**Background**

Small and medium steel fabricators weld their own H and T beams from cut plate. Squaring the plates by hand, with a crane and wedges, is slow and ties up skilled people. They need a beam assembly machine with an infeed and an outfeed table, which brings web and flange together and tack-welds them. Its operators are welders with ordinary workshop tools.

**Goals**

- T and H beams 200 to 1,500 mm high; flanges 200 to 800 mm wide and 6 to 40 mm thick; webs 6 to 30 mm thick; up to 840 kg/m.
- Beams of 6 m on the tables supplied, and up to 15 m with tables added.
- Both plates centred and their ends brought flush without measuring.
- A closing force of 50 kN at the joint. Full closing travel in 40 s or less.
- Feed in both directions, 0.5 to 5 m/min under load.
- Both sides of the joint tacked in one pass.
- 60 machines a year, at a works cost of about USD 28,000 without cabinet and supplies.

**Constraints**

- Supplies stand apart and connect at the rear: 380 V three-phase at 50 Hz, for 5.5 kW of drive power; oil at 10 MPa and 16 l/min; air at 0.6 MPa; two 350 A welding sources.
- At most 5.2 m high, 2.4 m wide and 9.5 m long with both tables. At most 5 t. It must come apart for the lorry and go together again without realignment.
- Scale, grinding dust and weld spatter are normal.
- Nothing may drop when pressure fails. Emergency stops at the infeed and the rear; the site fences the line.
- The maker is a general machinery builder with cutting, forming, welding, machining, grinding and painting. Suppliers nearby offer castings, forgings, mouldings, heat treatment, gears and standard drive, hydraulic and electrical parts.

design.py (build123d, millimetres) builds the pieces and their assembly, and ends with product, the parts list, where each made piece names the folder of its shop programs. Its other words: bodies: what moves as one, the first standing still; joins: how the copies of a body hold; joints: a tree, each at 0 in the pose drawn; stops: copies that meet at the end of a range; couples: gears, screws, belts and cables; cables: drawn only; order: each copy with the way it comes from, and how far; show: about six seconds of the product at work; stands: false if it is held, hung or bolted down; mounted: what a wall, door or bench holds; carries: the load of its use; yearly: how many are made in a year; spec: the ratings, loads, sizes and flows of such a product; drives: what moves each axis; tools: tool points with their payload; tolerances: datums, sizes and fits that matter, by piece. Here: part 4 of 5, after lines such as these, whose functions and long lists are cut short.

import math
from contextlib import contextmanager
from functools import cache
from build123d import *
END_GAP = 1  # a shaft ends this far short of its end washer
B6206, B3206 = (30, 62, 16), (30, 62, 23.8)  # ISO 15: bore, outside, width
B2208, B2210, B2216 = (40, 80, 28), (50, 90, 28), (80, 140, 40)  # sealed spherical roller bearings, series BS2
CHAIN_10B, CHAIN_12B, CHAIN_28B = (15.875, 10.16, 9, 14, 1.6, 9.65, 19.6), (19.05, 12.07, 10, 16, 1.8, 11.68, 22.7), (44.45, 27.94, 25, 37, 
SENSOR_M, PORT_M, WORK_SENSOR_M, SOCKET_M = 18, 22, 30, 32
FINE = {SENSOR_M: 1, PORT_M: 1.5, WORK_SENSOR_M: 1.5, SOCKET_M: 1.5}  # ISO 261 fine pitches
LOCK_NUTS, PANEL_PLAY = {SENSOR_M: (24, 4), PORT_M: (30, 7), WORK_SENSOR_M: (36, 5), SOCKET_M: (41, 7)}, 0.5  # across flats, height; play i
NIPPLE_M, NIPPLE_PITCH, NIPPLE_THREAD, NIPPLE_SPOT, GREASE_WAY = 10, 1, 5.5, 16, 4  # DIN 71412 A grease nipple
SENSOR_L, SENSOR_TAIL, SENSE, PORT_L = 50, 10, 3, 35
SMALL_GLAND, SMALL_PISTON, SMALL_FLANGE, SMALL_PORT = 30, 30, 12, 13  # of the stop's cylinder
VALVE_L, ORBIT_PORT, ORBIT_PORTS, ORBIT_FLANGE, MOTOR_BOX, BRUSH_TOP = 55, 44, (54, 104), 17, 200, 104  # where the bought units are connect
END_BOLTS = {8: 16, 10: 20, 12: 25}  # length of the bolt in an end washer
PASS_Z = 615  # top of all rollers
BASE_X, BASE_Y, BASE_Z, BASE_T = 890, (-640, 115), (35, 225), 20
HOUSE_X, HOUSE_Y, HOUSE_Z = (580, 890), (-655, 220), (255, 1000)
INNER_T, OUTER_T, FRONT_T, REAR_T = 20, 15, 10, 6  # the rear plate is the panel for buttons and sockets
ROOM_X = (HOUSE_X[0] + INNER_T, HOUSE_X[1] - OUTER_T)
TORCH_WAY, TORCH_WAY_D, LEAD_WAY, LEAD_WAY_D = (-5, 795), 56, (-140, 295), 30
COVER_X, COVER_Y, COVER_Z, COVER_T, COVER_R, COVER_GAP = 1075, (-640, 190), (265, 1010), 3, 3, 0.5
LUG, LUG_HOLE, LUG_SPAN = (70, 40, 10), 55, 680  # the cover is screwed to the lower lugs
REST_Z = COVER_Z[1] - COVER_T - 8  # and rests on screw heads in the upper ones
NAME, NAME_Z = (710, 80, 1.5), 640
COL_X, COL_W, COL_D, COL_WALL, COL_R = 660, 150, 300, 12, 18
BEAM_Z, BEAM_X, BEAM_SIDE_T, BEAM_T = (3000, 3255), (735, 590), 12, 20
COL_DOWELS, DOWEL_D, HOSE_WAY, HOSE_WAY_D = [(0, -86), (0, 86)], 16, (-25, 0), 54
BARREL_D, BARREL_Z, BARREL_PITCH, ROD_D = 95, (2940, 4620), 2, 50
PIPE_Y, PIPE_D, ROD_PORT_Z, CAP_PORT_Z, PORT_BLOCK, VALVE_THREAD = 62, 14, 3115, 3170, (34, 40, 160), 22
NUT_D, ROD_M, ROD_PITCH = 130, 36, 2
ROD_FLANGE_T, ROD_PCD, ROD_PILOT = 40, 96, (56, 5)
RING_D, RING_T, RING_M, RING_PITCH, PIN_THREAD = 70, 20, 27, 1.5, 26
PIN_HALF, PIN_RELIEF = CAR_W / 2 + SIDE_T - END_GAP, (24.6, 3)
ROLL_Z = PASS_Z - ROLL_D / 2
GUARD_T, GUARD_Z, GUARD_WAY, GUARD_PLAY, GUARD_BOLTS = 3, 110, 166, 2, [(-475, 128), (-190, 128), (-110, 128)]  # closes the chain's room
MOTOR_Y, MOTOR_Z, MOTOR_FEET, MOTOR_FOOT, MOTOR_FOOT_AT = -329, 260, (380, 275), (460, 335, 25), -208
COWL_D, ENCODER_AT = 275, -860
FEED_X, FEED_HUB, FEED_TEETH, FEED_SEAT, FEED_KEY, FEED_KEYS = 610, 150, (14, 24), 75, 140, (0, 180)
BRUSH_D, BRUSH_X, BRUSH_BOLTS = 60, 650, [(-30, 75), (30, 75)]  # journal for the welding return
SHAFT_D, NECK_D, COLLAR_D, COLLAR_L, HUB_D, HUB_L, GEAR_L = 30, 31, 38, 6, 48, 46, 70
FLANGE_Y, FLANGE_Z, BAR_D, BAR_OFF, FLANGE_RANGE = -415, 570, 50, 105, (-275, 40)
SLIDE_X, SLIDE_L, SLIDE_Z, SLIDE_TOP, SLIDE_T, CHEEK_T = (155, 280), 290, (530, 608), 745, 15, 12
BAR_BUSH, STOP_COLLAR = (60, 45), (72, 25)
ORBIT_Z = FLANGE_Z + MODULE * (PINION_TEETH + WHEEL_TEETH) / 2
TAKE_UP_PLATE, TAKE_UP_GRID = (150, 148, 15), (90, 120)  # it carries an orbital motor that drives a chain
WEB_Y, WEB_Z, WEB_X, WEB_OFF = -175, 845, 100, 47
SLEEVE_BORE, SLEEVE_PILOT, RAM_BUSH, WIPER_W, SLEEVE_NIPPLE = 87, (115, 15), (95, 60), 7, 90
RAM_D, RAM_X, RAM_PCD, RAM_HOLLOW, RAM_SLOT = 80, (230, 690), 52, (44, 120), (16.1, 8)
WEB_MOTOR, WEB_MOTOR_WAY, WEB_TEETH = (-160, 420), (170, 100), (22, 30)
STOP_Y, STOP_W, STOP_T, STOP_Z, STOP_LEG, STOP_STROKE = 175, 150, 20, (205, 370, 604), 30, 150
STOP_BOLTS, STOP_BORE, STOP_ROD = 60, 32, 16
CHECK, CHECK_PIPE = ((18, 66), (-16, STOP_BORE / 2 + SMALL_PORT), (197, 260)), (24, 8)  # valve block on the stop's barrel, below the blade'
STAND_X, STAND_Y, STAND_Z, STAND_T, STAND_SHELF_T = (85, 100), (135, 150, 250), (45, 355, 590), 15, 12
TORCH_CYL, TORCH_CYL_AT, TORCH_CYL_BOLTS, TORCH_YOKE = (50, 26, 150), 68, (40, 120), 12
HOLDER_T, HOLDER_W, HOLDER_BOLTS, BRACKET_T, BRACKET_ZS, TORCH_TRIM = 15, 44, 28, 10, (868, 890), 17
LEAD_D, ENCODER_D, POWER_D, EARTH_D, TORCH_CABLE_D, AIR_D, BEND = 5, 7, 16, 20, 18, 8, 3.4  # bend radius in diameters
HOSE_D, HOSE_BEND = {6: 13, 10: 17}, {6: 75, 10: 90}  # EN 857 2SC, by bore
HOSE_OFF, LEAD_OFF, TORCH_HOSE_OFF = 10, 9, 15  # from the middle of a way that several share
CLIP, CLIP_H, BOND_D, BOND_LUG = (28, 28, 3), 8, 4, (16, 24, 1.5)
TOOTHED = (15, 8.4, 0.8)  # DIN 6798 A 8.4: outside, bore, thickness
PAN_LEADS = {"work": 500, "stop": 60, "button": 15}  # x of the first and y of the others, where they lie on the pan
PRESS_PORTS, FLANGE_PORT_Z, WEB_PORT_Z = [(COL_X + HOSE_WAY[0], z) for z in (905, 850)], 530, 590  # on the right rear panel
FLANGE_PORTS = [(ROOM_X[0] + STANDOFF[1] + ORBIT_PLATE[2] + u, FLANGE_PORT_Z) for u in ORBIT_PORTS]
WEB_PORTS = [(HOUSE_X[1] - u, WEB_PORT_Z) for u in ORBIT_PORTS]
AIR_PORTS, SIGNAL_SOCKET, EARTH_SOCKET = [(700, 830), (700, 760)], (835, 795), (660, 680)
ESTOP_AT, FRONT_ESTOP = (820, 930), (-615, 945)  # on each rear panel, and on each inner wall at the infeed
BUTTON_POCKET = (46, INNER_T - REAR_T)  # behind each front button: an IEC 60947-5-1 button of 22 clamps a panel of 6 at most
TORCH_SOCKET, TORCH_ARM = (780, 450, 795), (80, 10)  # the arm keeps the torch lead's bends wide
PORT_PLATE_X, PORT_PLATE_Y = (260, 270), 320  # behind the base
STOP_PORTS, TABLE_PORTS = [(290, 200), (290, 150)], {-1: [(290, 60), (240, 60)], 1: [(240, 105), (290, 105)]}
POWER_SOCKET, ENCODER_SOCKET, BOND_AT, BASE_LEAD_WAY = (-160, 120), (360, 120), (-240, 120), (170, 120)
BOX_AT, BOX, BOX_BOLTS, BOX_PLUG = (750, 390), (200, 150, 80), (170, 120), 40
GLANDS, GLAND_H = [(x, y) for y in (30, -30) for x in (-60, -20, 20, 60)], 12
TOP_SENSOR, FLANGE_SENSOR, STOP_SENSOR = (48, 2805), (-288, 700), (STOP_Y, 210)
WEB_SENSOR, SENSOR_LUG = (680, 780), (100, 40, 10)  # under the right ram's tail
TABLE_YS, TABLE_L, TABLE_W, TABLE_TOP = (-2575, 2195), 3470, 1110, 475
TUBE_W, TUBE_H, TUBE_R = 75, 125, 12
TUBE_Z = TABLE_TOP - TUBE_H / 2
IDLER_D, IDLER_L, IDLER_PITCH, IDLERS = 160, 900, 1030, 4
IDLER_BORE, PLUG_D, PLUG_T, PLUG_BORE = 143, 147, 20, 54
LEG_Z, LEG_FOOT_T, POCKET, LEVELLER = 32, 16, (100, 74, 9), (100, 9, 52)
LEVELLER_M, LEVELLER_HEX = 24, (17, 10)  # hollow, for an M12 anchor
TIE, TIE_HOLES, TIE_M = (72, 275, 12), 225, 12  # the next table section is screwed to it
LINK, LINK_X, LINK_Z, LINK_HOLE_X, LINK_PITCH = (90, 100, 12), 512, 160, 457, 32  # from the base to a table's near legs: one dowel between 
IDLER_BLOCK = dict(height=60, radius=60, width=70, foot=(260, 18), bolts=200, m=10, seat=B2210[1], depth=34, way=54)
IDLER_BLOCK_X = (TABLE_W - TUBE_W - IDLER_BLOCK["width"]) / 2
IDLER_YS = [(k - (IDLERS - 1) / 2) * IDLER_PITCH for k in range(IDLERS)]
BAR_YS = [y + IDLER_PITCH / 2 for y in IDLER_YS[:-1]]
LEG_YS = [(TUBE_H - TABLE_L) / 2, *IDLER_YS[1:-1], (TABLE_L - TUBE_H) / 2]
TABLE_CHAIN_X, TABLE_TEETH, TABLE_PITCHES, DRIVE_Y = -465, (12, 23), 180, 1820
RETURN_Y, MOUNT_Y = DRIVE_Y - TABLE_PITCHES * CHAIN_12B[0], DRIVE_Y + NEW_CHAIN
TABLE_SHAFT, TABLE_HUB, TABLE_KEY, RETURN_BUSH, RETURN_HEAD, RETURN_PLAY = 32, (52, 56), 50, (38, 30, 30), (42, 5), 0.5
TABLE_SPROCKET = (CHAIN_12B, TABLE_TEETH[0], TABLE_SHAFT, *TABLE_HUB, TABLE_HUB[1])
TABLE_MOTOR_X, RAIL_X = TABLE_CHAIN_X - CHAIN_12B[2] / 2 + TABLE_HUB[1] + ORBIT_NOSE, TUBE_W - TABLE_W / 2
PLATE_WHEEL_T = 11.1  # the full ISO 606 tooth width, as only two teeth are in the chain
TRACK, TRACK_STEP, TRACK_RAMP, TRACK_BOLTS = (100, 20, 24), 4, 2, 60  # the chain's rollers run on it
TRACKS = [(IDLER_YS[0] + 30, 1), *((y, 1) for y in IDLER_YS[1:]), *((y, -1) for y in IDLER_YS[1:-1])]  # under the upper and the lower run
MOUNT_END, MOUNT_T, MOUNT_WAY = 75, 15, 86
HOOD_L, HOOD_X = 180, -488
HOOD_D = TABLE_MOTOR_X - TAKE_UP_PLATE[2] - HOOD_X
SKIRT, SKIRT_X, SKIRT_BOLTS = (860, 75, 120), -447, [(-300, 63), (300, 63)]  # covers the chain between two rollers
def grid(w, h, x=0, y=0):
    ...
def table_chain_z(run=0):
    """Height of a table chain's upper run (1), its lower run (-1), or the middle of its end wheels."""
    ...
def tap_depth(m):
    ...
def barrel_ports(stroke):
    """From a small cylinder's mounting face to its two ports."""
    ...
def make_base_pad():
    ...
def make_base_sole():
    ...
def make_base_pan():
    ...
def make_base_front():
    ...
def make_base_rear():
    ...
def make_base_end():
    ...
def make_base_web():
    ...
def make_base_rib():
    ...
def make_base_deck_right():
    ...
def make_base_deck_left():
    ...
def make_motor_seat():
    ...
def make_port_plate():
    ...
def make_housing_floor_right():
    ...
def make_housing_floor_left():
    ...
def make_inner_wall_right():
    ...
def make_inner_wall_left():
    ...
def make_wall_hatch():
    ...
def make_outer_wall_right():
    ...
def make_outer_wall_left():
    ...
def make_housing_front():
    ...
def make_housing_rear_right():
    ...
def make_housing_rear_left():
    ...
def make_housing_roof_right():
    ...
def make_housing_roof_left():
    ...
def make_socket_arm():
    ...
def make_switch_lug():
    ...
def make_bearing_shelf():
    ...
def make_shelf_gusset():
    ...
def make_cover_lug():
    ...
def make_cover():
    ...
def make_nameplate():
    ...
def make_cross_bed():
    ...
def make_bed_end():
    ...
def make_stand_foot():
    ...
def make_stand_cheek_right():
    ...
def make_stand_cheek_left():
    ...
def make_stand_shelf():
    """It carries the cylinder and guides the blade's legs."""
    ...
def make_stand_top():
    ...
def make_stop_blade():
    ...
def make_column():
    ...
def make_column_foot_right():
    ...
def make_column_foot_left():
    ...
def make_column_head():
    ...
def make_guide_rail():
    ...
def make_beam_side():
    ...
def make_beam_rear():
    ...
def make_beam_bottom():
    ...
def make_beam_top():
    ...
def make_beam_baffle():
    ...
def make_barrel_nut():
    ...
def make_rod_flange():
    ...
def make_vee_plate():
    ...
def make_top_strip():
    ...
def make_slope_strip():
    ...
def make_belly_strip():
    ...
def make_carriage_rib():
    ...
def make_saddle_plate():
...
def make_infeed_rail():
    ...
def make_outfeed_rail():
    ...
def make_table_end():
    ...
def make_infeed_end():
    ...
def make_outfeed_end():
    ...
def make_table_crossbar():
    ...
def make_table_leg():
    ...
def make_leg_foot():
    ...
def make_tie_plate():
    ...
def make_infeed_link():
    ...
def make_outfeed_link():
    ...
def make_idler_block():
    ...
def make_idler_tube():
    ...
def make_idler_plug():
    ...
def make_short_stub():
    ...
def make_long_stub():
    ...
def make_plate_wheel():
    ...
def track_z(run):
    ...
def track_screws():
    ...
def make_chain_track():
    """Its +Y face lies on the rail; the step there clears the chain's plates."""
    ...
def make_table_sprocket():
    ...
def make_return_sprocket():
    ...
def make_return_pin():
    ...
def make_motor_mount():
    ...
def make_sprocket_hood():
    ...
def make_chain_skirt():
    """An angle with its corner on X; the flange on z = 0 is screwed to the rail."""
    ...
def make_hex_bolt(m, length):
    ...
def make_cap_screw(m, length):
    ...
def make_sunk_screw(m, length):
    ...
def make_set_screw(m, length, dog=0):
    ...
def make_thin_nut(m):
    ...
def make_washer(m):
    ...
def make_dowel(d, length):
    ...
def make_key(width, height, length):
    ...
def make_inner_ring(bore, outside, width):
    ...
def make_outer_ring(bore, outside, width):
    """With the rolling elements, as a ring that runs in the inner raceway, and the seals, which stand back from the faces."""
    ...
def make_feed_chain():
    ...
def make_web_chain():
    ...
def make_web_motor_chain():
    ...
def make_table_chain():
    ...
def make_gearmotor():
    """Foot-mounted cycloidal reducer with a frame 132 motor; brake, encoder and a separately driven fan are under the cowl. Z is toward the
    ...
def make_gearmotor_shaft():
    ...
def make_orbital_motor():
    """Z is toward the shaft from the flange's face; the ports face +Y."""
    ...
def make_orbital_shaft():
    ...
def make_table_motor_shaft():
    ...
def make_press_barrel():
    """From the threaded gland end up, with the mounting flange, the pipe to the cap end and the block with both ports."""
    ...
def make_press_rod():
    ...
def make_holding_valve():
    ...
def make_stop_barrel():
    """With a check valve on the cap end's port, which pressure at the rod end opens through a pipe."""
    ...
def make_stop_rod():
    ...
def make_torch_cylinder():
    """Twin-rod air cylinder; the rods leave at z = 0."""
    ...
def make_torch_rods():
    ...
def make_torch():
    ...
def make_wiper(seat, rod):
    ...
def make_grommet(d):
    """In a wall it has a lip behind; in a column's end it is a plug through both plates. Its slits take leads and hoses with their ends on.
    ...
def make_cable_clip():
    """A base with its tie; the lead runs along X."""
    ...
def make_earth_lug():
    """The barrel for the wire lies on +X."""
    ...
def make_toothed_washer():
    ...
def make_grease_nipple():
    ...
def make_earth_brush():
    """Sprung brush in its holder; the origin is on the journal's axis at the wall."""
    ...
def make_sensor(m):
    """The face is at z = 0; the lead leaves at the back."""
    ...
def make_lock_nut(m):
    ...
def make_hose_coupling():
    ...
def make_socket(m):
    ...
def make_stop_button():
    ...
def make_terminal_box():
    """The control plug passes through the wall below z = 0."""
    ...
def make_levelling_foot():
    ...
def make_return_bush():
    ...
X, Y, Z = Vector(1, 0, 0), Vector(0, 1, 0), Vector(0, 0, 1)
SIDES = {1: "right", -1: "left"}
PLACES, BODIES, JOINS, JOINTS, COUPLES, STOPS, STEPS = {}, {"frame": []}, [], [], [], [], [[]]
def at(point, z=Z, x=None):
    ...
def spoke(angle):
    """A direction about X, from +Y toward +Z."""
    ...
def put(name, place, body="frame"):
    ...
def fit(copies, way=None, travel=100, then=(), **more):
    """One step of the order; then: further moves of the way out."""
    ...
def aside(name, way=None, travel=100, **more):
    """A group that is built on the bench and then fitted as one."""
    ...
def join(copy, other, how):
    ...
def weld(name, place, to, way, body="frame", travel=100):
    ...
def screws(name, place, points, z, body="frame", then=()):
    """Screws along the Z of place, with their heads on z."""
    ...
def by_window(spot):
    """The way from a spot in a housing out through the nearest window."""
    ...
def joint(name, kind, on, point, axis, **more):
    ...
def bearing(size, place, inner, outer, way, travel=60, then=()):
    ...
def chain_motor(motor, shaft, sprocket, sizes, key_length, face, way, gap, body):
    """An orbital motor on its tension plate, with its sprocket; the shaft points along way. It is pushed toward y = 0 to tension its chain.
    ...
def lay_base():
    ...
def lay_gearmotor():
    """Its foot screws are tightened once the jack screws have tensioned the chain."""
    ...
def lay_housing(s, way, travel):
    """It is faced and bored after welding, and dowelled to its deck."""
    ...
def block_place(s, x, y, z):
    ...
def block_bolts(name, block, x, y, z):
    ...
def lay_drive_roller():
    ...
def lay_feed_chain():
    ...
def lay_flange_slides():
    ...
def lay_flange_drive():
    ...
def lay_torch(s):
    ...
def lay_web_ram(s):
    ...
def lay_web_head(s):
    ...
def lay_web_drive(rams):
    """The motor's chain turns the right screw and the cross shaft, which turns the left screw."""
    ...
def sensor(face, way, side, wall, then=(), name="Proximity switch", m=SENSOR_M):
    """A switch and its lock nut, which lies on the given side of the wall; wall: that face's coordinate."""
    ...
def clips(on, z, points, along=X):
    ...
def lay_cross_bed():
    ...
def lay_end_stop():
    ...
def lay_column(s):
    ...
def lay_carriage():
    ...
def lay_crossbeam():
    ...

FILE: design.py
def bulkhead(name, m, point, wall, way=Y, then=None):
    """A coupling, socket or button in a wall, with its nut behind; then: the nut's further way, if not through a housing's window."""
    place = at(point, way)
    fit(put(name, place), way, 50)
    fit(put(f"Lock nut M{m}", place * Pos(0, 0, -wall - LOCK_NUTS[m][1])), -way, 110, by_window(place.position - way * 120) if then is None else then)


def lay_base_connections():
    for name, m, (x, z) in (("Signal socket", PORT_M, ENCODER_SOCKET), ("Power socket", SOCKET_M, POWER_SOCKET)):
        bulkhead(name, m, (x, BASE_Y[1], z), BASE_T, then=[Z * 200])
    for spot in STOP_PORTS + TABLE_PORTS[-1] + TABLE_PORTS[1]:
        bulkhead("Hose coupling", PORT_M, (PORT_PLATE_X[1], *spot), PORT_PLATE_X[1] - PORT_PLATE_X[0], X, ())
    bond = at((BOND_AT[0], BASE_Y[1] - BASE_T, BOND_AT[1]), -Y, Z)
    fit(put("Earth lug", bond), -Y, 20, [Z * 200])
    fit(put("Toothed washer", bond * Pos(0, 0, BOND_LUG[2])), -Y, 20, [Z * 200])
    screws("Cap screw M8x12", bond, [(0, 0)], BOND_LUG[2] + TOOTHED[2], then=[Y * -20, Z * 200])
    join(fit(put(f"Grommet {LEAD_WAY_D}", at((BASE_LEAD_WAY[0], BASE_Y[1], BASE_LEAD_WAY[1]), -Y)), Y), "Base rear-1", "press")
    clips("Base pan-1", BASE_Z[0], [(x, PAN_LEADS["button"]) for x in range(-400, 401, 200)] + [(x, PAN_LEADS["stop"]) for x in (230, 430)])
    clips("Base pan-1", BASE_Z[0], [(PAN_LEADS["work"], y) for y in (-450, -230)], Y)


def lay_connections():
    for s in SIDES:
        panel = [("Air coupling", PORT_M, p) for p in AIR_PORTS] + [("Stop button", PORT_M, ESTOP_AT), ("Signal socket", PORT_M, SIGNAL_SOCKET)]
        if s > 0:
            panel += [("Hose coupling", PORT_M, p) for p in PRESS_PORTS + FLANGE_PORTS + WEB_PORTS] + [("Earth socket", SOCKET_M, EARTH_SOCKET)]
        for name, m, (x, z) in panel:
            bulkhead(name, m, (s * x, HOUSE_Y[1], z), REAR_T)
        bulkhead("Stop button", PORT_M, (s * HOUSE_X[0], *FRONT_ESTOP), INNER_T - BUTTON_POCKET[1], X * -s)
        bulkhead("Torch socket", SOCKET_M, (s * TORCH_SOCKET[0], *TORCH_SOCKET[1:]), TORCH_ARM[1], X * s, ())
        for d, spot in ((TORCH_WAY_D, TORCH_WAY), (LEAD_WAY_D, LEAD_WAY)):
            join(fit(put(f"Grommet {d}", at((s * HOUSE_X[0], *spot), X * s, Y)), X * -s, 130), f"Inner wall {SIDES[s]}-1", "press")
    riser, plug = COL_X + HOSE_WAY[0], f"Grommet {HOSE_WAY_D}"
    join(fit(put(plug, at((riser, 0, HOUSE_Z[1]))), -Z, 130, [X * 400]), "Housing roof right-1", "press")
    join(fit(put(plug, at((riser, 0, BEAM_Z[0] + BEAM_T), -Z)), Z, 300), "Beam bottom-1", "press")
    brush = at((ROOM_X[0], 0, ROLL_Z), X, Y)
    fit(put("Earth brush", brush), X, 400)
    screws("Cap screw M8x20", brush, BRUSH_BOLTS, 8)
    box = at((BOX_AT[0], HOUSE_Y[1] - REAR_T, BOX_AT[1]), -Y)
    fit(put("Terminal box", box), path=[Y * -90, X * 12, Z * 240, X * 420])
    screws("Cap screw M6x16", box * Rot(180, 0, 0), grid(*BOX_BOLTS), REAR_T)
    sensor((SLIDE_X[1] - FLANGE_RANGE[0] + SENSE, *FLANGE_SENSOR), -X, -1, ROOM_X[0], [Z * 100, Y * -100, X * 400])
    sensor((WEB_SENSOR[0], WEB_Y, WEB_Z - RAM_D / 2 - SENSE), Z, -1, WEB_SENSOR[1], [Y * 150, X * 400])


def lay_covers():
    middle = sum(COVER_Y) / 2
    for s in SIDES:
        screws("Cap screw M8x12", Pos(s * (HOUSE_X[1] + LUG_HOLE), middle, REST_Z), [(0, k * LUG_SPAN / 2) for k in (-1, 1)], 0)
        cover = fit(put("Cover", at((s * COVER_X, middle, sum(COVER_Z) / 2), X * -s, Y * -s)), X * s, 200)
        screws("Cap screw M8x12", at((s * (HOUSE_X[1] + LUG_HOLE), middle, COVER_Z[0]), -Z), [(0, k * LUG_SPAN / 2) for k in (-1, 0, 1)], 0)
        if s > 0:
            join(fit(put("Nameplate", at((COVER_X, middle, NAME_Z), X, Y)), X), cover, "glue")


def lay_idler(y, gap):
    """gap: the angle at which its plate wheel meets the chain."""
    body, z = f"table roller {len(PLACES.get('Idler tube', [])) + 1}", PASS_Z - IDLER_D / 2
    with aside(body, Z, 200):
        tube, stubs = fit(put("Idler tube", at((-IDLER_L / 2, y, z), X), body)), {}
        for s, name in ((1, "Short stub"), (-1, "Long stub")):
            end = at((s * IDLER_L / 2, y, z), X * s)
            with aside(f"{body} {SIDES[s]} end", X * s):
                plug = join(fit(put("Idler plug", end * Pos(0, 0, -PLUG_T), body)), tube, "weld")
                stubs[s] = weld(name, end, [plug], X * s, body)
        wheel = weld("Plate wheel", at((TABLE_CHAIN_X + PLATE_WHEEL_T / 2, y, z), -X, spoke(gap)), [stubs[-1]], -X, body, 200)
        for s in SIDES:
            block = block_place(s, IDLER_BLOCK_X, y, z)
            join(bearing("22210", block * Pos(0, 0, IDLER_BLOCK["depth"] - B2210[2]), body, "frame", X * s, 160)[0], stubs[s], "press")
            fit(put("Idler block", block), X * s, 160)
    block_bolts("Hex bolt M10x25", IDLER_BLOCK, IDLER_BLOCK_X, y, z)
    joint(body, "hinge", "frame", (0, y, z), -X)
    return body, wheel


def lay_table_drive(name, y, near):
    """The rollers are set down on the chain, whose upper run lies on the tracks."""
    z, (pitch, *_) = table_chain_z(), CHAIN_12B
    fit([put("Chain track", at((RAIL_X + TRACK[1] / 2, y + near * v, track_z(run)), Z, Y)) for v, run in TRACKS], X)
    screws("Cap screw M10x30", at((RAIL_X, y, 0), X, Y), [(near * v, w) for v, w in track_screws()], TRACK[1])
    pin, idle = at((RAIL_X, y + near * RETURN_Y, z), X), f"{name} return"
    with aside(idle, X):
        returning = fit(put("Return sprocket", pin * Pos(0, 0, RETURN_PLAY / 2 + END_GAP), idle))
        join(fit(put("Return bush", pin * Pos(0, 0, RETURN_PLAY / 2), idle), X), returning, "press")
        fit(put("Return pin", pin), X)
    screws("Cap screw M16x50", pin, [(0, 0)], RETURN_BUSH[2] + RETURN_PLAY + RETURN_HEAD[1])
    joint(idle, "hinge", "frame", pin.position, -X)
    driver = chain_motor("Table motor", "Table motor shaft", "Table sprocket", TABLE_SPROCKET, TABLE_KEY, (TABLE_MOTOR_X, y + near * DRIVE_Y, z), -X, 90, f"{name} motor")
    chain = fit(put("Table chain", at((TABLE_CHAIN_X, y + near * (DRIVE_Y + RETURN_Y) / 2, z), X, Y)), in_place="threaded")
    gaps = [((near * DRIVE_Y - v) / pitch % 1) * 360 / TABLE_TEETH[1] - 90 for v in IDLER_YS]
    (first, wheel), *others = [lay_idler(y + v, gap) for v, gap in zip(IDLER_YS, gaps)][::-near]
    COUPLES.extend({"follows": body, "drive": first, "between": [other, wheel], "belt": chain} for body, other in others)
    COUPLES.append({"follows": f"{name} motor", "drive": first, "between": [driver, wheel], "belt": chain, "crossed": True})
    COUPLES.append({"follows": idle, "drive": f"{name} motor", "between": [returning, driver], "belt": chain})
    hood = at((HOOD_X, y + near * MOUNT_Y, z), X, Y)
    fit(put("Sprocket hood", hood), -X)
    for way in (Z, -Z):
        screws("Cap screw M6x12", at(hood.position + X * (HOOD_D - MOUNT_T / 2), way), [(0, 0)], TAKE_UP_PLATE[1] / 2 + GUARD_T)
    for v in BAR_YS:
        fit(put("Chain skirt", at((SKIRT_X, y + v, TABLE_TOP + GUARD_T), -Z, -Y)), Z, 280)
        screws("Cap screw M8x12", at((SKIRT_X, y + v, TABLE_TOP), Z, Y), SKIRT_BOLTS, GUARD_T)


def lay_table(y):
    x, far, name = (TABLE_W - TUBE_W) / 2, int(math.copysign(1, y)), "infeed" if y < 0 else "outfeed"
    face, wall = BASE_Y[far > 0], "Base rear-1" if far > 0 else "Base front-1"
    links = {s: at((s * LINK_HOLE_X, face, LINK_Z), Y * far) for s in SIDES}
    for s in SIDES:
        join(fit(put("Dowel 16x40", links[s] * Pos(0, 0, -BASE_T)), Y * far, 60), wall, "press")
    with aside(f"{name} table", Y * far, 500):
        rail = lambda s: at((s * x, y, TUBE_Z), Y * -s, X * s)
        rails = {-1: fit(put(f"{name.title()} rail", rail(-1)))}
        ends = {k: weld(end, at((0, y + k * (TABLE_L - TUBE_W) / 2, TUBE_Z), X * k, Y * k), [rails[-1]], Y * k) for k, end in ((far, "Table end"), (-far, f"{name.title()} end"))}
        bars = [weld("Table crossbar", at((0, y + v, TUBE_Z), X, Y), [rails[-1]], Z, travel=150) for v in BAR_YS]
        rails[1] = weld("Table rail", rail(1), [*ends.values(), *bars], X)
        mount = at((TABLE_MOTOR_X - TAKE_UP_PLATE[2] - MOUNT_T / 2, y - far * MOUNT_Y, table_chain_z()), X, Y * -far)
        weld("Motor mount", mount * Pos(0, 0, -MOUNT_T / 2), [ends[-far]], Y * -far)
        feet = []
        for s in SIDES:
            for v in sorted(LEG_YS, key=lambda v: v * far):
                leg = weld("Table leg", at((s * x, y + v, LEG_Z), Z, X * s), [rails[s]], X * s)
                weld("Leg foot", Pos(s * x, y + v, LEG_Z - LEG_FOOT_T), [leg], X * s)
                feet.append((s * x, y + v))
                if v == -far * LEG_YS[-1]:  # the leg next to the machine
                    weld(f"{name.title()} link", at((s * LINK_X, face, LINK_Z), Z * (far * s), Y * far), [leg], Y * -far)
            if s > 0:
                weld("Tie plate", at((x, y + far * TABLE_L / 2, TABLE_TOP - TIE[1] / 2), Y * far), [leg, ends[far]], Y * far)
        fit([put("Levelling foot", Pos(*p)) for p in feet], -Z)
        for s in SIDES:
            fit([put(f"Thin nut M{LEVELLER_M}", Pos(*p, LEG_Z)) for p in feet if p[0] * s > 0], path=[Z * 40, X * (80 * s)])
    for s in SIDES:
        screws("Cap screw M12x30", links[s], [(0, k * LINK_PITCH) for k in (-1, 1)], LINK[2])
    lay_table_drive(name, y, -far)


lay_base()
lay_base_connections()
lay_gearmotor()
lay_housing(-1, Z, 300)
lay_flange_slides()
lay_housing(1, X, 500)
lay_drive_roller()
lay_feed_chain()
lay_flange_drive()
lay_web_drive({s: lay_web_ram(s) for s in SIDES})
for s in SIDES:
    lay_web_head(s)
    lay_torch(s)
lay_cross_bed()
lay_end_stop()
for s in SIDES:
    lay_column(s)
lay_carriage()
lay_crossbeam()
lay_connections()
lay_covers()
for table_y in TABLE_YS:
    lay_table(table_y)


def copies(name, piece):
    return [place * piece for place in PLACES[name]]


if __name__ == "__main__":
    assembly = Compound(children=[
        *copies("Base pan", make_base_pan()),  # Base pan
        *copies("Base sole", make_base_sole()),  # Base sole
        *copies("Base pad", make_base_pad()),  # Base pad
        *copies("Motor seat", make_motor_seat()),  # Motor seat
        *copies("Jack lug", make_jack_lug()),  # Jack lug
        *copies("Base front", make_base_front()),  # Base front
        *copies("Base rear", make_base_rear()),  # Base rear
        *copies("Base web", make_base_web()),  # Base web
        *copies("Base end", make_base_end()),  # Base end
        *copies("Base deck right", make_base_deck_right()),  # Base deck right
        *copies("Base rib", make_base_rib()),  # Base rib
        *copies("Base deck left", make_base_deck_left()),  # Base deck left
        *copies("Port plate", make_port_plate()),  # Port plate
        *copies("Signal socket", make_socket(PORT_M)),  # Signal socket
        *copies("Lock nut M22", make_lock_nut(22)),  # Lock nut M22
        *copies("Power socket", make_socket(SOCKET_M)),  # Power socket
        *copies("Lock nut M32", make_lock_nut(32)),  # Lock nut M32
        *copies("Hose coupling", make_hose_coupling()),  # Hose coupling
        *copies("Earth lug", make_earth_lug()),  # Earth lug
        *copies("Toothed washer", make_toothed_washer()),  # Toothed washer
        *copies("Cap screw M8x12", make_cap_screw(8, 12)),  # Cap screw M8x12
        *copies("Grommet 30", make_grommet(30)),  # Grommet 30
        *copies("Cable clip", make_cable_clip()),  # Cable clip
        *copies("Gearmotor", make_gearmotor()),  # Gearmotor
        *copies("Gearmotor shaft", make_gearmotor_shaft()),  # Gearmotor shaft
        *copies("Chain guard", make_chain_guard()),  # Chain guard
        *copies("Key 20x12x140", make_key(20, 12, 140)),  # Key 20x12x140
        *copies("Sprocket hub", make_sprocket_hub()),  # Sprocket hub
        *copies("Motor sprocket", make_motor_sprocket()),  # Motor sprocket
        *copies("Hub washer", make_hub_washer()),  # Hub washer
        *copies("Lock bolt M12x25", make_hex_bolt(12, 25)),  # Lock bolt M12x25
        *copies("Washer M20", make_washer(20)),  # Washer M20
        *copies("Cap screw M20x50", make_cap_screw(20, 50)),  # Cap screw M20x50
        *copies("Thin nut M12", make_thin_nut(12)),  # Thin nut M12
        *copies("Hex bolt M12x70", make_hex_bolt(12, 70)),  # Hex bolt M12x70
        *copies("Housing floor left", make_housing_floor_left()),  # Housing floor left
        *copies("Inner wall left", make_inner_wall_left()),  # Inner wall left
        *copies("Shelf gusset", make_shelf_gusset()),  # Shelf gusset
        *copies("Bearing shelf", make_bearing_shelf()),  # Bearing shelf
        *copies("Housing front", make_housing_front()),  # Housing front
        *copies("Housing rear left", make_housing_rear_left()),  # Housing rear left
        *copies("Housing roof left", make_housing_roof_left()),  # Housing roof left
        *copies("Socket arm", make_socket_arm()),  # Socket arm
        *copies("Outer wall left", make_outer_wall_left()),  # Outer wall left
        *copies("Cover lug", make_cover_lug()),  # Cover lug
        *copies("Dowel 16x40", make_dowel(16, 40)),  # Dowel 16x40
        *copies("Screw coupling", make_screw_coupling()),  # Screw coupling
        *copies("Slide body", make_slide_body()),  # Slide body
        *copies("Slide wall", make_slide_wall()),  # Slide wall
        *copies("Slide cheek", make_slide_cheek()),  # Slide cheek
        *copies("Slide top", make_slide_top()),  # Slide top
        *copies("Post socket", make_post_socket()),  # Post socket
        *copies("Bar bush", make_bar_bush()),  # Bar bush
        *copies("Bar wiper", make_wiper(BAR_BUSH[0], BAR_D)),  # Bar wiper
        *copies("Grease nipple", make_grease_nipple()),  # Grease nipple
        *copies("Roller spacer", make_roller_spacer()),  # Roller spacer
        *copies("Centring roller", make_centring_roller()),  # Centring roller
        *copies("Bearing 6206 inner", make_inner_ring(*B6206)),  # Bearing 6206 inner
        *copies("Bearing 6206 outer", make_outer_ring(*B6206)),  # Bearing 6206 outer
        *copies("Bearing spacer", make_bearing_spacer()),  # Bearing spacer
        *copies("Flange stud", make_flange_stud()),  # Flange stud
        *copies("Thin nut M24", make_thin_nut(24)),  # Thin nut M24
        *copies("Set screw M8x10", make_set_screw(8, 10)),  # Set screw M8x10
        *copies("Roller post", make_roller_post()),  # Roller post
        *copies("Lead nut right", make_lead_nut_right()),  # Lead nut right
        *copies("Cap screw M6x20", make_cap_screw(6, 20)),  # Cap screw M6x20
        *copies("Flange screw right", make_flange_screw_right()),  # Flange screw right
        *copies("Lead nut left", make_lead_nut_left()),  # Lead nut left
        *copies("Flange screw left", make_flange_screw_left()),  # Flange screw left
        *copies("Dowel 12x60", make_dowel(12, 60)),  # Dowel 12x60
        *copies("Guide bar", make_guide_bar()),  # Guide bar
        *copies("Stop collar", make_stop_collar()),  # Stop collar
        *copies("Housing floor right", make_housing_floor_right()),  # Housing floor right
        *copies("Inner wall right", make_inner_wall_right()),  # Inner wall right
        *copies("Switch lug", make_switch_lug()),  # Switch lug
        *copies("Housing rear right", make_housing_rear_right()),  # Housing rear right
        *copies("Housing roof right", make_housing_roof_right()),  # Housing roof right
        *copies("Outer wall right", make_outer_wall_right()),  # Outer wall right
        *copies("Drive roller", make_drive_roller()),  # Drive roller
        *copies("Brush journal", make_brush_journal()),  # Brush journal
        *copies("Drive journal", make_drive_journal()),  # Drive journal
        *copies("Block cover", make_block_cover()),  # Block cover
        *copies("Bearing 22216 inner", make_inner_ring(*B2216)),  # Bearing 22216 inner
        *copies("Bearing 22216 outer", make_outer_ring(*B2216)),  # Bearing 22216 outer
        *copies("Roller block", make_roller_block()),  # Roller block
        *copies("Hex bolt M8x16", make_hex_bolt(8, 16)),  # Hex bolt M8x16
        *copies("Hex bolt M20x45", make_hex_bolt(20, 45)),  # Hex bolt M20x45
        *copies("Wall hatch", make_wall_hatch()),  # Wall hatch
        *copies("Sprocket rim", make_sprocket_rim()),  # Sprocket rim
        *copies("Feed chain", make_feed_chain()),  # Feed chain
        *copies("Cartridge", make_cartridge()),  # Cartridge
        *copies("Bearing 3206 inner", make_inner_ring(*B3206)),  # Bearing 3206 inner
        *copies("Bearing 3206 outer", make_outer_ring(*B3206)),  # Bearing 3206 outer
        *copies("Cartridge cap", make_cartridge_cap()),  # Cartridge cap
        *copies("Hex bolt M10x45", make_hex_bolt(10, 45)),  # Hex bolt M10x45
        *copies("Key 8x7x63", make_key(8, 7, 63)),  # Key 8x7x63
        *copies("Screw gear", make_screw_gear()),  # Screw gear
        *copies("Shaft washer", make_shaft_washer()),  # Shaft washer
        *copies("Lock bolt M10x20", make_hex_bolt(10, 20)),  # Lock bolt M10x20
        *copies("Standoff", make_standoff()),  # Standoff
        *copies("Motor plate", make_motor_plate()),  # Motor plate
        *copies("Cap screw M10x110", make_cap_screw(10, 110)),  # Cap screw M10x110
        *copies("Orbital motor", make_orbital_motor()),  # Orbital motor
        *copies("Orbital shaft", make_orbital_shaft()),  # Orbital shaft
        *copies("Key 8x7x40", make_key(8, 7, 40)),  # Key 8x7x40
        *copies("Motor pinion", make_motor_pinion()),  # Motor pinion
        *copies("Pinion washer", make_pinion_washer()),  # Pinion washer
        *copies("Lock bolt M8x16", make_hex_bolt(8, 16)),  # Lock bolt M8x16
        *copies("Cap screw M12x30", make_cap_screw(12, 30)),  # Cap screw M12x30
        *copies("Ram sleeve", make_ram_sleeve()),  # Ram sleeve
        *copies("Sleeve flange", make_sleeve_flange()),  # Sleeve flange
        *copies("Sleeve rib", make_sleeve_rib()),  # Sleeve rib
        *copies("Ram bush", make_ram_bush()),  # Ram bush
        *copies("Wiper", make_wiper(RAM_BUSH[0], RAM_D)),  # Wiper
        *copies("Web ram", make_web_ram()),  # Web ram
        *copies("Guide key", make_guide_key()),  # Guide key
        *copies("Cap screw M12x35", make_cap_screw(12, 35)),  # Cap screw M12x35
        *copies("Web screw right", make_web_screw_right()),  # Web screw right
        *copies("Screw sprocket", make_screw_sprocket()),  # Screw sprocket
        *copies("Web screw left", make_web_screw_left()),  # Web screw left
        *copies("Cross shaft right", make_cross_shaft_right()),  # Cross shaft right
        *copies("Cross shaft left", make_cross_shaft_left()),  # Cross shaft left
        *copies("Shaft sprocket", make_shaft_sprocket()),  # Shaft sprocket
        *copies("Tension plate", make_tension_plate()),  # Tension plate
        *copies("Web sprocket", make_web_sprocket()),  # Web sprocket
        *copies("Washer M10", make_washer(10)),  # Washer M10
        *copies("Hex bolt M10x30", make_hex_bolt(10, 30)),  # Hex bolt M10x30
        *copies("Web motor chain", make_web_motor_chain()),  # Web motor chain
        *copies("Web chain", make_web_chain()),  # Web chain
        *copies("Shoe post", make_shoe_post()),  # Shoe post
        *copies("Chain shoe", make_chain_shoe()),  # Chain shoe
        *copies("Cap screw M10x70", make_cap_screw(10, 70)),  # Cap screw M10x70
        *copies("Head plate", make_head_plate()),  # Head plate
        *copies("Head boss", make_head_boss()),  # Head boss
        *copies("Head arm", make_head_arm()),  # Head arm
        *copies("Web stud", make_web_stud()),  # Web stud
        *copies("Torch bracket", make_torch_bracket()),  # Torch bracket
        *copies("Cap screw M10x25", make_cap_screw(10, 25)),  # Cap screw M10x25
        *copies("Torch cylinder", make_torch_cylinder()),  # Torch cylinder
        *copies("Torch rods", make_torch_rods()),  # Torch rods
        *copies("Torch holder", make_torch_holder()),  # Torch holder
        *copies("Cap screw M6x25", make_cap_screw(6, 25)),  # Cap screw M6x25
        *copies("Cap screw M6x35", make_cap_screw(6, 35)),  # Cap screw M6x35
        *copies("Torch", make_torch()),  # Torch
        *copies("Cross bed", make_cross_bed()),  # Cross bed
        *copies("Bed end", make_bed_end()),  # Bed end
        *copies("Work switch", make_sensor(WORK_SENSOR_M)),  # Work switch
        *copies("Lock nut M30", make_lock_nut(30)),  # Lock nut M30
        *copies("Cap screw M16x35", make_cap_screw(16, 35)),  # Cap screw M16x35
        *copies("Stand foot", make_stand_foot()),  # Stand foot
        *copies("Stand cheek right", make_stand_cheek_right()),  # Stand cheek right
        *copies("Stand cheek left", make_stand_cheek_left()),  # Stand cheek left
        *copies("Stand shelf", make_stand_shelf()),  # Stand shelf
        *copies("Stand top", make_stand_top()),  # Stand top

        *copies("Stop barrel", make_stop_barrel()),  # Stop barrel
        *copies("Stop rod", make_stop_rod()),  # Stop rod
        *copies("Cap screw M8x20", make_cap_screw(8, 20)),  # Cap screw M8x20
        *copies("Stop blade", make_stop_blade()),  # Stop blade
        *copies("Proximity switch", make_sensor(SENSOR_M)),  # Proximity switch
        *copies("Lock nut M18", make_lock_nut(18)),  # Lock nut M18
        *copies("Cap screw M16x40", make_cap_screw(16, 40)),  # Cap screw M16x40
        *copies("Column foot right", make_column_foot_right()),  # Column foot right
        *copies("Column", make_column()),  # Column
        *copies("Column head", make_column_head()),  # Column head
        *copies("Guide rail", make_guide_rail()),  # Guide rail
        *copies("Sunk screw M10x40", make_sunk_screw(10, 40)),  # Sunk screw M10x40
        *copies("Cap screw M20x45", make_cap_screw(20, 45)),  # Cap screw M20x45
        *copies("Column foot left", make_column_foot_left()),  # Column foot left
        *copies("Keel plate", make_keel_plate()),  # Keel plate
        *copies("Vee plate", make_vee_plate()),  # Vee plate
        *copies("Top strip", make_top_strip()),  # Top strip
        *copies("Slope strip", make_slope_strip()),  # Slope strip
        *copies("Belly strip", make_belly_strip()),  # Belly strip
        *copies("Carriage rib", make_carriage_rib()),  # Carriage rib
        *copies("Saddle plate", make_saddle_plate()),  # Saddle plate
        *copies("Side plate", make_side_plate()),  # Side plate
        *copies("Washer M12", make_washer(12)),  # Washer M12
        *copies("Hex bolt M12x35", make_hex_bolt(12, 35)),  # Hex bolt M12x35
        *copies("Guide roller", make_guide_roller()),  # Guide roller
        *copies("Guide pin", make_guide_pin()),  # Guide pin
        *copies("Ring nut", make_ring_nut()),  # Ring nut
        *copies("Fork plate", make_fork_plate()),  # Fork plate
        *copies("Fork cheek", make_fork_cheek()),  # Fork cheek
        *copies("Fork rib", make_fork_rib()),  # Fork rib
        *copies("Wheel spacer", make_wheel_spacer()),  # Wheel spacer
        *copies("Press wheel", make_press_wheel()),  # Press wheel
        *copies("Bearing 22208 inner", make_inner_ring(*B2208)),  # Bearing 22208 inner
        *copies("Bearing 22208 outer", make_outer_ring(*B2208)),  # Bearing 22208 outer
        *copies("Wheel tube", make_wheel_tube()),  # Wheel tube
        *copies("Wheel axle", make_wheel_axle()),  # Wheel axle
        *copies("Axle washer", make_axle_washer()),  # Axle washer
        *copies("Sunk screw M12x30", make_sunk_screw(12, 30)),  # Sunk screw M12x30
        *copies("Beam bottom", make_beam_bottom()),  # Beam bottom
        *copies("Beam baffle", make_beam_baffle()),  # Beam baffle
        *copies("Beam top", make_beam_top()),  # Beam top
        *copies("Beam side", make_beam_side()),  # Beam side
        *copies("Beam rear", make_beam_rear()),  # Beam rear
        *copies("Press barrel", make_press_barrel()),  # Press barrel
        *copies("Press rod", make_press_rod()),  # Press rod
        *copies("Cap screw M16x30", make_cap_screw(16, 30)),  # Cap screw M16x30
        *copies("Barrel nut", make_barrel_nut()),  # Barrel nut
        *copies("Holding valve", make_holding_valve()),  # Holding valve
        *copies("Rod flange", make_rod_flange()),  # Rod flange
        *copies("Cap screw M12x55", make_cap_screw(12, 55)),  # Cap screw M12x55
        *copies("Air coupling", make_hose_coupling()),  # Air coupling
        *copies("Stop button", make_stop_button()),  # Stop button
        *copies("Earth socket", make_socket(SOCKET_M)),  # Earth socket
        *copies("Torch socket", make_socket(SOCKET_M)),  # Torch socket
        *copies("Grommet 56", make_grommet(56)),  # Grommet 56
        *copies("Grommet 54", make_grommet(54)),  # Grommet 54
        *copies("Earth brush", make_earth_brush()),  # Earth brush
        *copies("Terminal box", make_terminal_box()),  # Terminal box
        *copies("Cap screw M6x16", make_cap_screw(6, 16)),  # Cap screw M6x16
        *copies("Cover", make_cover()),  # Cover
        *copies("Nameplate", make_nameplate()),  # Nameplate
        *copies("Infeed rail", make_infeed_rail()),  # Infeed rail
        *copies("Table end", make_table_end()),  # Table end
        *copies("Infeed end", make_infeed_end()),  # Infeed end
        *copies("Table crossbar", make_table_crossbar()),  # Table crossbar
        *copies("Table rail", make_table_rail()),  # Table rail
        *copies("Motor mount", make_motor_mount()),  # Motor mount
        *copies("Table leg", make_table_leg()),  # Table leg
        *copies("Leg foot", make_leg_foot()),  # Leg foot
        *copies("Tie plate", make_tie_plate()),  # Tie plate
        *copies("Infeed link", make_infeed_link()),  # Infeed link
        *copies("Outfeed link", make_outfeed_link()),  # Outfeed link
        *copies("Levelling foot", make_levelling_foot()),  # Levelling foot
        *copies("Chain track", make_chain_track()),  # Chain track
        *copies("Cap screw M10x30", make_cap_screw(10, 30)),  # Cap screw M10x30
        *copies("Return sprocket", make_return_sprocket()),  # Return sprocket
        *copies("Return bush", make_return_bush()),  # Return bush
        *copies("Return pin", make_return_pin()),  # Return pin
        *copies("Cap screw M16x50", make_cap_screw(16, 50)),  # Cap screw M16x50
        *copies("Table motor", make_orbital_motor()),  # Table motor
        *copies("Table motor shaft", make_table_motor_shaft()),  # Table motor shaft
        *copies("Key 10x8x50", make_key(10, 8, 50)),  # Key 10x8x50
        *copies("Table sprocket", make_table_sprocket()),  # Table sprocket
        *copies("Table chain", make_table_chain()),  # Table chain
        *copies("Idler tube", make_idler_tube()),  # Idler tube
        *copies("Idler plug", make_idler_plug()),  # Idler plug
        *copies("Short stub", make_short_stub()),  # Short stub
        *copies("Long stub", make_long_stub()),  # Long stub
        *copies("Plate wheel", make_plate_wheel()),  # Plate wheel
        *copies("Bearing 22210 inner", make_inner_ring(*B2210)),  # Bearing 22210 inner
        *copies("Bearing 22210 outer", make_outer_ring(*B2210)),  # Bearing 22210 outer
        *copies("Idler block", make_idler_block()),  # Idler block
        *copies("Hex bolt M10x25", make_hex_bolt(10, 25)),  # Hex bolt M10x25
        *copies("Sprocket hood", make_sprocket_hood()),  # Sprocket hood
        *copies("Cap screw M6x12", make_cap_screw(6, 12)),  # Cap screw M6x12
        *copies("Chain skirt", make_chain_skirt()),  # Chain skirt
        *copies("Outfeed rail", make_outfeed_rail()),  # Outfeed rail
        *copies("Outfeed end", make_outfeed_end()),  # Outfeed end
    ])

RED, DARK, BRIGHT, BLACKENED = "#e2203a paint", "#2e2e2e paint", "steel", "blackened steel"
MADE = [
    ("mild steel S235", DARK, "Base pad, Base front, Base rear, Base end, Base web, Base rib, Base deck right, Base deck left, Motor seat, Port plate, Column, Chain guard, Column head, "
     "Slide body, Slide wall, Slide cheek, Slide top, Post socket, Head plate, Head boss, Head arm, Torch bracket, Torch holder, Motor plate, Tension plate, "
     "Stand foot, Stand cheek right, Stand cheek left, Stand shelf, Stand top, Table rail, Infeed rail, Outfeed rail, Table end, Infeed end, Outfeed end, Table crossbar, Table leg, Leg foot, "
     "Tie plate, Infeed link, Outfeed link, Motor mount, Sprocket hood, Chain skirt"),
    ("mild steel S235", RED, "Housing floor right, Housing floor left, Inner wall right, Inner wall left, Outer wall right, Outer wall left, Housing front, Housing rear right, Housing rear left, "
     "Housing roof right, Housing roof left, Wall hatch, Socket arm, Switch lug, Bearing shelf, Shelf gusset, Cover lug, Cover, Cross bed, Bed end, Column foot right, Column foot left, "
     "Beam side, Beam rear, Beam bottom, Beam top, Beam baffle, "
     "Vee plate, Top strip, Slope strip, Belly strip, Carriage rib, Saddle plate, Keel plate, Jack lug, Side plate, Sleeve flange, Sleeve rib, Block cover, Stop collar"),
    ("mild steel S235", BLACKENED, "Pinion washer, Shaft washer, Axle washer, Hub washer, Cartridge cap, Standoff, Shoe post, Roller spacer, Bearing spacer, Wheel spacer, Wheel tube"),
    ("structural steel S355", DARK, "Base sole, Base pan, Fork plate, Fork cheek, Fork rib"),
    ("structural steel S355", RED, "Ram sleeve"),
    ("structural steel S355", BRIGHT, "Idler tube, Idler plug, Short stub, Long stub, Stop blade"),
    ("steel C45", BLACKENED, "Barrel nut, Rod flange, Ring nut, Cartridge, Web ram, Web sprocket, Screw sprocket, Shaft sprocket, Table sprocket, Return sprocket, Return pin, Chain track, "
     "Screw gear, Motor pinion"),
    ("steel C45", DARK, "Guide rail"),
    ("wear steel 450 HB", BRIGHT, "Sprocket rim, Motor sprocket, Chain shoe"),
    ("wear steel 450 HB", DARK, "Plate wheel"),
    ("steel C45", BRIGHT, "Flange screw right, Flange screw left, Web screw right, Web screw left, Screw coupling, Cross shaft right, Cross shaft left, Sprocket hub"),
    ("alloy steel 42CrMo4", BLACKENED, "Guide roller, Centring roller, Press wheel, Wheel axle, Web stud, Flange stud, Roller post"),
    ("alloy steel 42CrMo4", BRIGHT, "Drive roller, Drive journal, Brush journal"),
    ("alloy steel 42CrMo4", RED, "Guide pin"),
    ("hardened shaft steel", "chrome", "Guide bar"),
    ("phosphor bronze", "bronze", "Bar bush, Ram bush, Lead nut right, Lead nut left, Guide key"),
    ("cast iron", RED, "Roller block"),
    ("cast iron", DARK, "Idler block"),
    ("aluminium 5052-H32", "white paint", "Nameplate"),
]
PIECES = {name: {"folder": name.lower().replace(" ", "_"), "material": material, "finish": finish} for material, finish, names in MADE for name in names.split(", ")}


def thread(male, d, pitch, z0, z1, x=0, y=0):
    return {"male": male, "d": d, "pitch": pitch, "from": [x, y, z0], "to": [x, y, z1]}


def buy(what, material="steel", **parts):
    """parts: piece=(finish, grams, *threads)."""
    for name, (finish, grams, *threads) in parts.items():
        PIECES[name.replace("_", " ")] = {"bought": what, "finish": finish, "material": material, "grams": grams, "threads": threads}


PIECES["Guide pin"]["threads"] = [thread(True, RING_M, RING_PITCH, k * (PIN_HALF + PIN_THREAD), k * PIN_HALF) for k in (-1, 1)]
PIECES["Ring nut"]["threads"] = [thread(False, RING_M, RING_PITCH, 0, RING_T)]
STANDARDS = {"Hex bolt": "ISO4017", "Cap screw": "ISO4762", "Sunk screw": "ISO10642", "Set screw": "ISO4026", "Thin nut": "ISO4035", "Washer": "ISO7089", "Dowel": "ISO2338", "Key": "parallel key DIN 6885 A"}
for piece_name in PLACES:
    kind, _, size = piece_name.rpartition(" ")
    if kind in STANDARDS:
        PIECES[piece_name] = {"bought": f"{STANDARDS[kind]} {size}", "finish": BLACKENED}
for m, pitch, grams in ((8, 1.25, 12), (10, 1.5, 23), (12, 1.75, 37)):
    buy(f"hexagon bolt M{m} x {END_BOLTS[m]}, 8.8, with locking patch to DIN 267-28", **{f"Lock bolt M{m}x{END_BOLTS[m]}": (BLACKENED, grams, thread(True, m, pitch, 0, -END_BOLTS[m]))})
for size, what, grams in (("6206", "ball bearing 6206-2RS", 200), ("3206", "double-row angular contact ball bearing 3206-2RS", 290),
                          *((f"2{series}", f"sealed spherical roller bearing BS2-{series}-2RS", grams) for series, grams in ((2208, 570), (2210, 700), (2216, 2400)))):
    buy(what, **{f"Bearing {size} inner": (BRIGHT, 0.3 * grams), f"Bearing {size} outer": (BRIGHT, 0.7 * grams)})
buy("cycloidal gear motor 87:1, 3,150 N m rated and 4,700 N m starting, 5.5 kW 380 V 11.6 A, inverter duty with spring brake, encoder, thermistor and forced fan", Gearmotor=(DARK, 210000),
    Gearmotor_shaft=(BRIGHT, 10000, thread(False, 12, 1.75, FEED_HUB - END_GAP, FEED_HUB - END_GAP - tap_depth(12))))
buy("orbital hydraulic motor BMP 80, 80 cm3, 115 N m at 10 MPa", Orbital_motor=(DARK, 5000),
    Orbital_shaft=(BRIGHT, 800, thread(False, 8, 1.25, HUB_L - END_GAP, HUB_L - END_GAP - tap_depth(8))))
buy("orbital hydraulic motor BMP 125, 125 cm3, 180 N m at 10 MPa", Table_motor=(DARK, 5200),
    Table_motor_shaft=(BRIGHT, 1000, thread(False, 8, 1.25, TABLE_HUB[1] - END_GAP, TABLE_HUB[1] - END_GAP - tap_depth(8))))
buy("hydraulic cylinder 80/50 x 1550, 16 MPa", Press_rod=("chrome", 30000, thread(True, ROD_M, ROD_PITCH, 0, -ROD_FLANGE_T)),
    Press_barrel=(RED, 37000, thread(True, BARREL_D, BARREL_PITCH, BEAM_Z[0] - BARREL_Z[0] + 10, 0),
                  {"male": False, "d": PORT_M, "pitch": FINE[PORT_M], "from": [PORT_BLOCK[0] / 2, PIPE_Y, ROD_PORT_Z - BARREL_Z[0]],
                   "to": [PORT_BLOCK[0] / 2 - VALVE_THREAD - 3, PIPE_Y, ROD_PORT_Z - BARREL_Z[0]]}))
buy("hydraulic cylinder 32/16 x 150, 16 MPa, with a pilot-operated check valve on its cap end", Stop_barrel=(DARK, 2600), Stop_rod=("chrome", 500, thread(True, 12, 1.75, 0, -16)))
buy("twin-rod air cylinder 16 x 100, 0.6 MPa, with an end lock for the drawn-back rods, scrapers and a 24 V reed switch at each end", "aluminium 6063-T6", Torch_cylinder=(DARK, 450),
    Torch_rods=("chrome", 220, *(thread(False, 6, 1, -END_GAP - TORCH_YOKE, -END_GAP - 1, k * HOLDER_BOLTS / 2) for k in (-1, 1))))
for chain_name, size, links, grams in (("Feed chain", "28B", 38, 14000), ("Web chain", "10B", 80, 1200), ("Web motor chain", "10B", 94, 1400), ("Table chain", "12B", 372, 8200)):
    buy(f"roller chain {size}-1, {links} links, closed with a riveted link", **{chain_name: (BLACKENED, grams)})
buy("oil-filled sintered bush 30 x 38 x 30, ISO 2795", "sintered bronze", Return_bush=("bronze", 85))
buy("counterbalance valve M22 x 1.5, 21 MPa", Holding_valve=("zinc steel", 450, thread(True, PORT_M, FINE[PORT_M], 0, -VALVE_THREAD)))
buy("MIG machine torch 350 A with insulated barrel", "brass C360", Torch=(DARK, 400))
buy("press-in rod wiper 80 x 95 x 7", "rubber NBR", Wiper=("black rubber", 22))
buy("press-in rod wiper 50 x 60 x 7", "rubber NBR", Bar_wiper=("black rubber", 10))
for size, grams in ((TORCH_WAY_D, 70), (LEAD_WAY_D, 22), (HOSE_WAY_D, 100)):
    buy(f"slit three-way cable grommet for a hole of {size}", "rubber NBR", **{f"Grommet {size}": ("black rubber", grams)})
buy("grease nipple DIN 71412 A M10 x 1", Grease_nipple=("zinc steel", 7, thread(True, NIPPLE_M, NIPPLE_PITCH, 0, -NIPPLE_THREAD)))
buy("welding return brush 800 A in a sprung, insulated holder", "brass C360", Earth_brush=("brass", 700))
buy("inductive proximity switch M18 x 1, 24 V PNP, 8 mm", "brass C360", Proximity_switch=("nickel", 70, thread(True, SENSOR_M, FINE[SENSOR_M], 0, -SENSOR_L)))
buy("inductive proximity switch M30 x 1.5, flush, long range, 24 V PNP, 22 mm", "brass C360", Work_switch=("nickel", 170, thread(True, WORK_SENSOR_M, FINE[WORK_SENSOR_M], 0, -SENSOR_L)))
for m, grams in ((SENSOR_M, 8), (PORT_M, 22), (WORK_SENSOR_M, 17), (SOCKET_M, 36)):
    buy(f"lock nut M{m} x {FINE[m]}", **{f"Lock nut M{m}": ("nickel", grams, thread(False, m, FINE[m], 0, LOCK_NUTS[m][1]))})
buy("self-adhesive cable tie base 28 x 28, with its tie", "PA6", Cable_clip=("black plastic", 3))
buy("ring terminal M8 for the 4 mm2 earth wire", "copper", Earth_lug=("nickel", 5))
buy("toothed lock washer DIN 6798 A 8.4", Toothed_washer=("zinc steel", 1))
buy("bulkhead hose coupling M22 x 1.5, 25 MPa", Hose_coupling=("zinc steel", 140, thread(True, PORT_M, FINE[PORT_M], 0, -PORT_L)))
buy("bulkhead air coupling M22 x 1.5 for 8 mm tube", "brass C360", Air_coupling=("nickel", 110, thread(True, PORT_M, FINE[PORT_M], 0, -PORT_L)))
buy("one-piece emergency stop button 22 mm, two channels, 24 V", "PA6", Stop_button=("red plastic", 60, thread(True, PORT_M, FINE[PORT_M], 0, -PORT_L)))
for socket_name, m, what, grams in (("Power socket", SOCKET_M, "power socket M32, 11 poles, 400 V 25 A", 150), ("Torch socket", SOCKET_M, "Euro torch socket M32, 500 A", 150),
                                    ("Earth socket", SOCKET_M, "welding return socket M32, 800 A", 150), ("Signal socket", PORT_M, "signal socket M22, 8 poles, 24 V", 50)):
    buy(what, "PA6", **{socket_name: ("black plastic", grams, thread(True, m, FINE[m], 0, -PORT_L))})
buy("terminal box 200 x 150 x 80, IP65, with 24-pole control plug, 24 V", Terminal_box=("grey paint", 1500, *(thread(False, 6, 1, 0, tap_depth(6), *p) for p in grid(*BOX_BOLTS))))
buy("hollow levelling foot M24, 100 mm plate, 50 kN, anchored through its spindle", Levelling_foot=(BLACKENED, 650, thread(True, LEVELLER_M, 3, LEVELLER[1], LEVELLER[2])))

# Cables and hoses, which leave at the rear for the cabinet, the hydraulic station and the two welding sources with their wire feeders
# Supply rails
#   380 V 3~, 11.6 A (17.4 A peak): 7.5 kW inverter in the cabinet, behind a 20 A breaker and the contactor K1 -> Power socket
#   380 V 3~, 0.3 A: motor breaker for the forced fan -> Power socket
#   170 V DC, 0.4 A: rectifier for the motor's spring brake, behind the contactor K2 on the PLC output Y20 -> Power socket
#   Protective earth: Power socket -> the motor, and by a wire of its own -> the Earth lug on the base
#   24 V DC, 0.7 A: 5 A supply in the cabinet, behind a 2 A fuse -> control plug of the Terminal box, and the three Signal sockets
#   Oil, 10 MPa, 16 l/min: hydraulic station with one 24 V 4/3 valve and a reducing and relieving valve for each axis -> Hose couplings
#   Oil, 2 MPa for the flange motor and 2.5 MPa for the web motor: a second, holding stage of their reducing and relieving valves, each with a 24 V pilot valve
#   Air, 0.6 MPa: filter, regulator and two 24 V 5/2 valves at the station -> Air couplings
#   Welding, 2 x 350 A: two sources with floating outputs -> Torch sockets; return through the work, the drive roller, the Earth brush and the Earth socket
# Loads and inputs
#   Feed motor, its brake, thermistor and fan: inverter, K2 and motor breaker; one cable of 4 x 2.5 + 7 x 1 mm2
#   Feed encoder: the PLC's counter X0 and X1, which measures the tack pitch and the work's ends on from the Work switch; 4 x 2 x 0.25 mm2, screened
#   Press, flange motor, web motor, end stop, infeed and outfeed motor, right and left torch: valves on the PLC outputs Y0 to Y17; two hoses each
#   Switches for work present, stop down, carriage up, flanges open and web open: PLC inputs X2 to X6; 3 x 0.34 mm2 each
#   Reed switches for each torch out and back: X7 to X12; one lead of 4 x 0.34 mm2 a torch
#   Pressure switches on the station for press, flanges and web closed, and stop up: X13 to X16
#   Holding stages: PLC outputs Y21 and Y22, set once a clamp has closed. With a clamp closed, feed and tables run only on that stage, so that the rollers give way.
#   Four stop buttons, the console's and the fence's gate switch, two channels in series: safety relay, which drops K1, K2, the pump, the valves and the welders' trigger; 4 x 0.5 mm2
#   Feed and tables only creep until the stop is down. While the press is closed the table motors' valves float, and the drive roller sets the pace.
#   Without pressure the Holding valve keeps the carriage up, the Stop barrel's check valve the blade, and the Torch cylinders' end locks the drawn-back torches.
#   In its middle position the end stop's valve drains both lines, so that the check valve closes. Air to drive a torch out also frees its lock.
#   The nips at the wheel and the rollers are open: the site fences the line.
CABLES = []
SAME = None  # as at the corner before


def run(d, *corners, start=(), radius=None, finish="black rubber"):
    """Straights and bends on the frame; start: the points before them, from a moving body."""
    points = [Vector(corners[0])]
    for corner in corners[1:]:
        points.append(Vector(*(old if new is SAME else new for old, new in zip(points[-1], corner))))
    ways = [(b - a).normalized() for a, b in zip(points, points[1:])]
    through = [*start, ("frame", points[0], ways[0])]
    for corner, a, b in zip(points[1:], ways, ways[1:]):
        back = (radius or BEND * d) * max(math.tan(math.radians(a.get_angle(b) / 2)), 0.5)
        through += [("frame", corner - a * back, a), ("frame", corner + b * back, b)]
    CABLES.append({"d": d, "finish": finish, "through": [*through, ("frame", points[-1], ways[-1])]})


def hose(bore, *corners):
    run(HOSE_D[bore], *corners, radius=HOSE_BEND[bore])


def lead(gland, *corners):
    """A switch's lead, which ends at a gland of the terminal box."""
    x, z = BOX_AT[0] + GLANDS[gland][0], BOX_AT[1] + GLANDS[gland][1]
    run(LEAD_D, *corners, (x, SAME, z), (SAME, HOUSE_Y[1] - REAR_T - BOX[2] - GLAND_H, SAME), finish="grey plastic")


def port(spot, s=1, wall=HOUSE_Y[1]):
    return s * spot[0], wall - PORT_L, spot[1]


def lay_hoses():
    riser, plate = COL_X + HOSE_WAY[0], PORT_PLATE_X[1] - PORT_L
    for spot, k, x, z in zip(PRESS_PORTS, (1, -1), (0, VALVE_L), (CAP_PORT_Z, ROD_PORT_Z)):
        hose(10, port(spot), (riser, k * HOSE_OFF, SAME), (SAME, SAME, z), (riser / 2, PIPE_Y, SAME), (PORT_BLOCK[0] / 2 + x, SAME, SAME))
    for spots, y, z in ((FLANGE_PORTS, FLANGE_Y, ORBIT_Z - ORBIT_PORT), (WEB_PORTS, WEB_MOTOR[0], WEB_MOTOR[1] + ORBIT_PORT)):
        for spot in spots:
            hose(6, port(spot), (SAME, y, SAME), (SAME, SAME, z))
    upper, lower = ((0, STOP_Y + STOP_BORE / 2 + SMALL_PORT, STAND_Z[1] - u) for u in barrel_ports(STOP_STROKE))
    hose(6, (plate, *STOP_PORTS[0]), (130, SAME, SAME), (0, SAME, upper[2]), upper)
    hose(6, (plate, *STOP_PORTS[1]), (-sum(CHECK[0]) / 2, SAME, lower[2]), (SAME, lower[1], SAME))  # to the check valve
    for u, infeed, outfeed in zip(ORBIT_PORTS, TABLE_PORTS[-1], TABLE_PORTS[1]):  # the infeed motor's hoses lie on the floor under the base
        x, z = TABLE_MOTOR_X + u, table_chain_z() - ORBIT_PORT
        hose(6, (plate, *infeed), (130, SAME, SAME), (x, SAME, CLIP_H), (SAME, TABLE_YS[0] + DRIVE_Y, SAME), (SAME, SAME, z))
        hose(6, (plate, *outfeed), (130, SAME, SAME), (x, TABLE_YS[1] - DRIVE_Y, SAME), (SAME, SAME, z))


def lay_power():
    socket = Vector(port(POWER_SOCKET, wall=BASE_Y[1]))
    run(POWER_D, socket, (SAME, 45, SAME), (-100, -75, MOTOR_Z), (SAME, MOTOR_Y + MOTOR_BOX, SAME))
    run(BOND_D, socket - X * (POWER_D / 2 + BOND_D), (SAME, 45, SAME), (BOND_AT[0], SAME, 190), (SAME, BASE_Y[1] - BASE_T - BOND_D, SAME),
        (SAME, SAME, BOND_AT[1] + BOND_LUG[1]), finish="#9bb52a plastic")
    run(ENCODER_D, port(ENCODER_SOCKET, wall=BASE_Y[1]), (SAME, 45, SAME), (-FEED_X - ENCODER_AT, -130, MOTOR_Z), (SAME, MOTOR_Y + COWL_D / 2, SAME), finish="grey plastic")
    run(EARTH_D, port(EARTH_SOCKET), (SAME, 150, SAME), (625, 0, 705), (SAME, SAME, ROLL_Z + BRUSH_TOP))
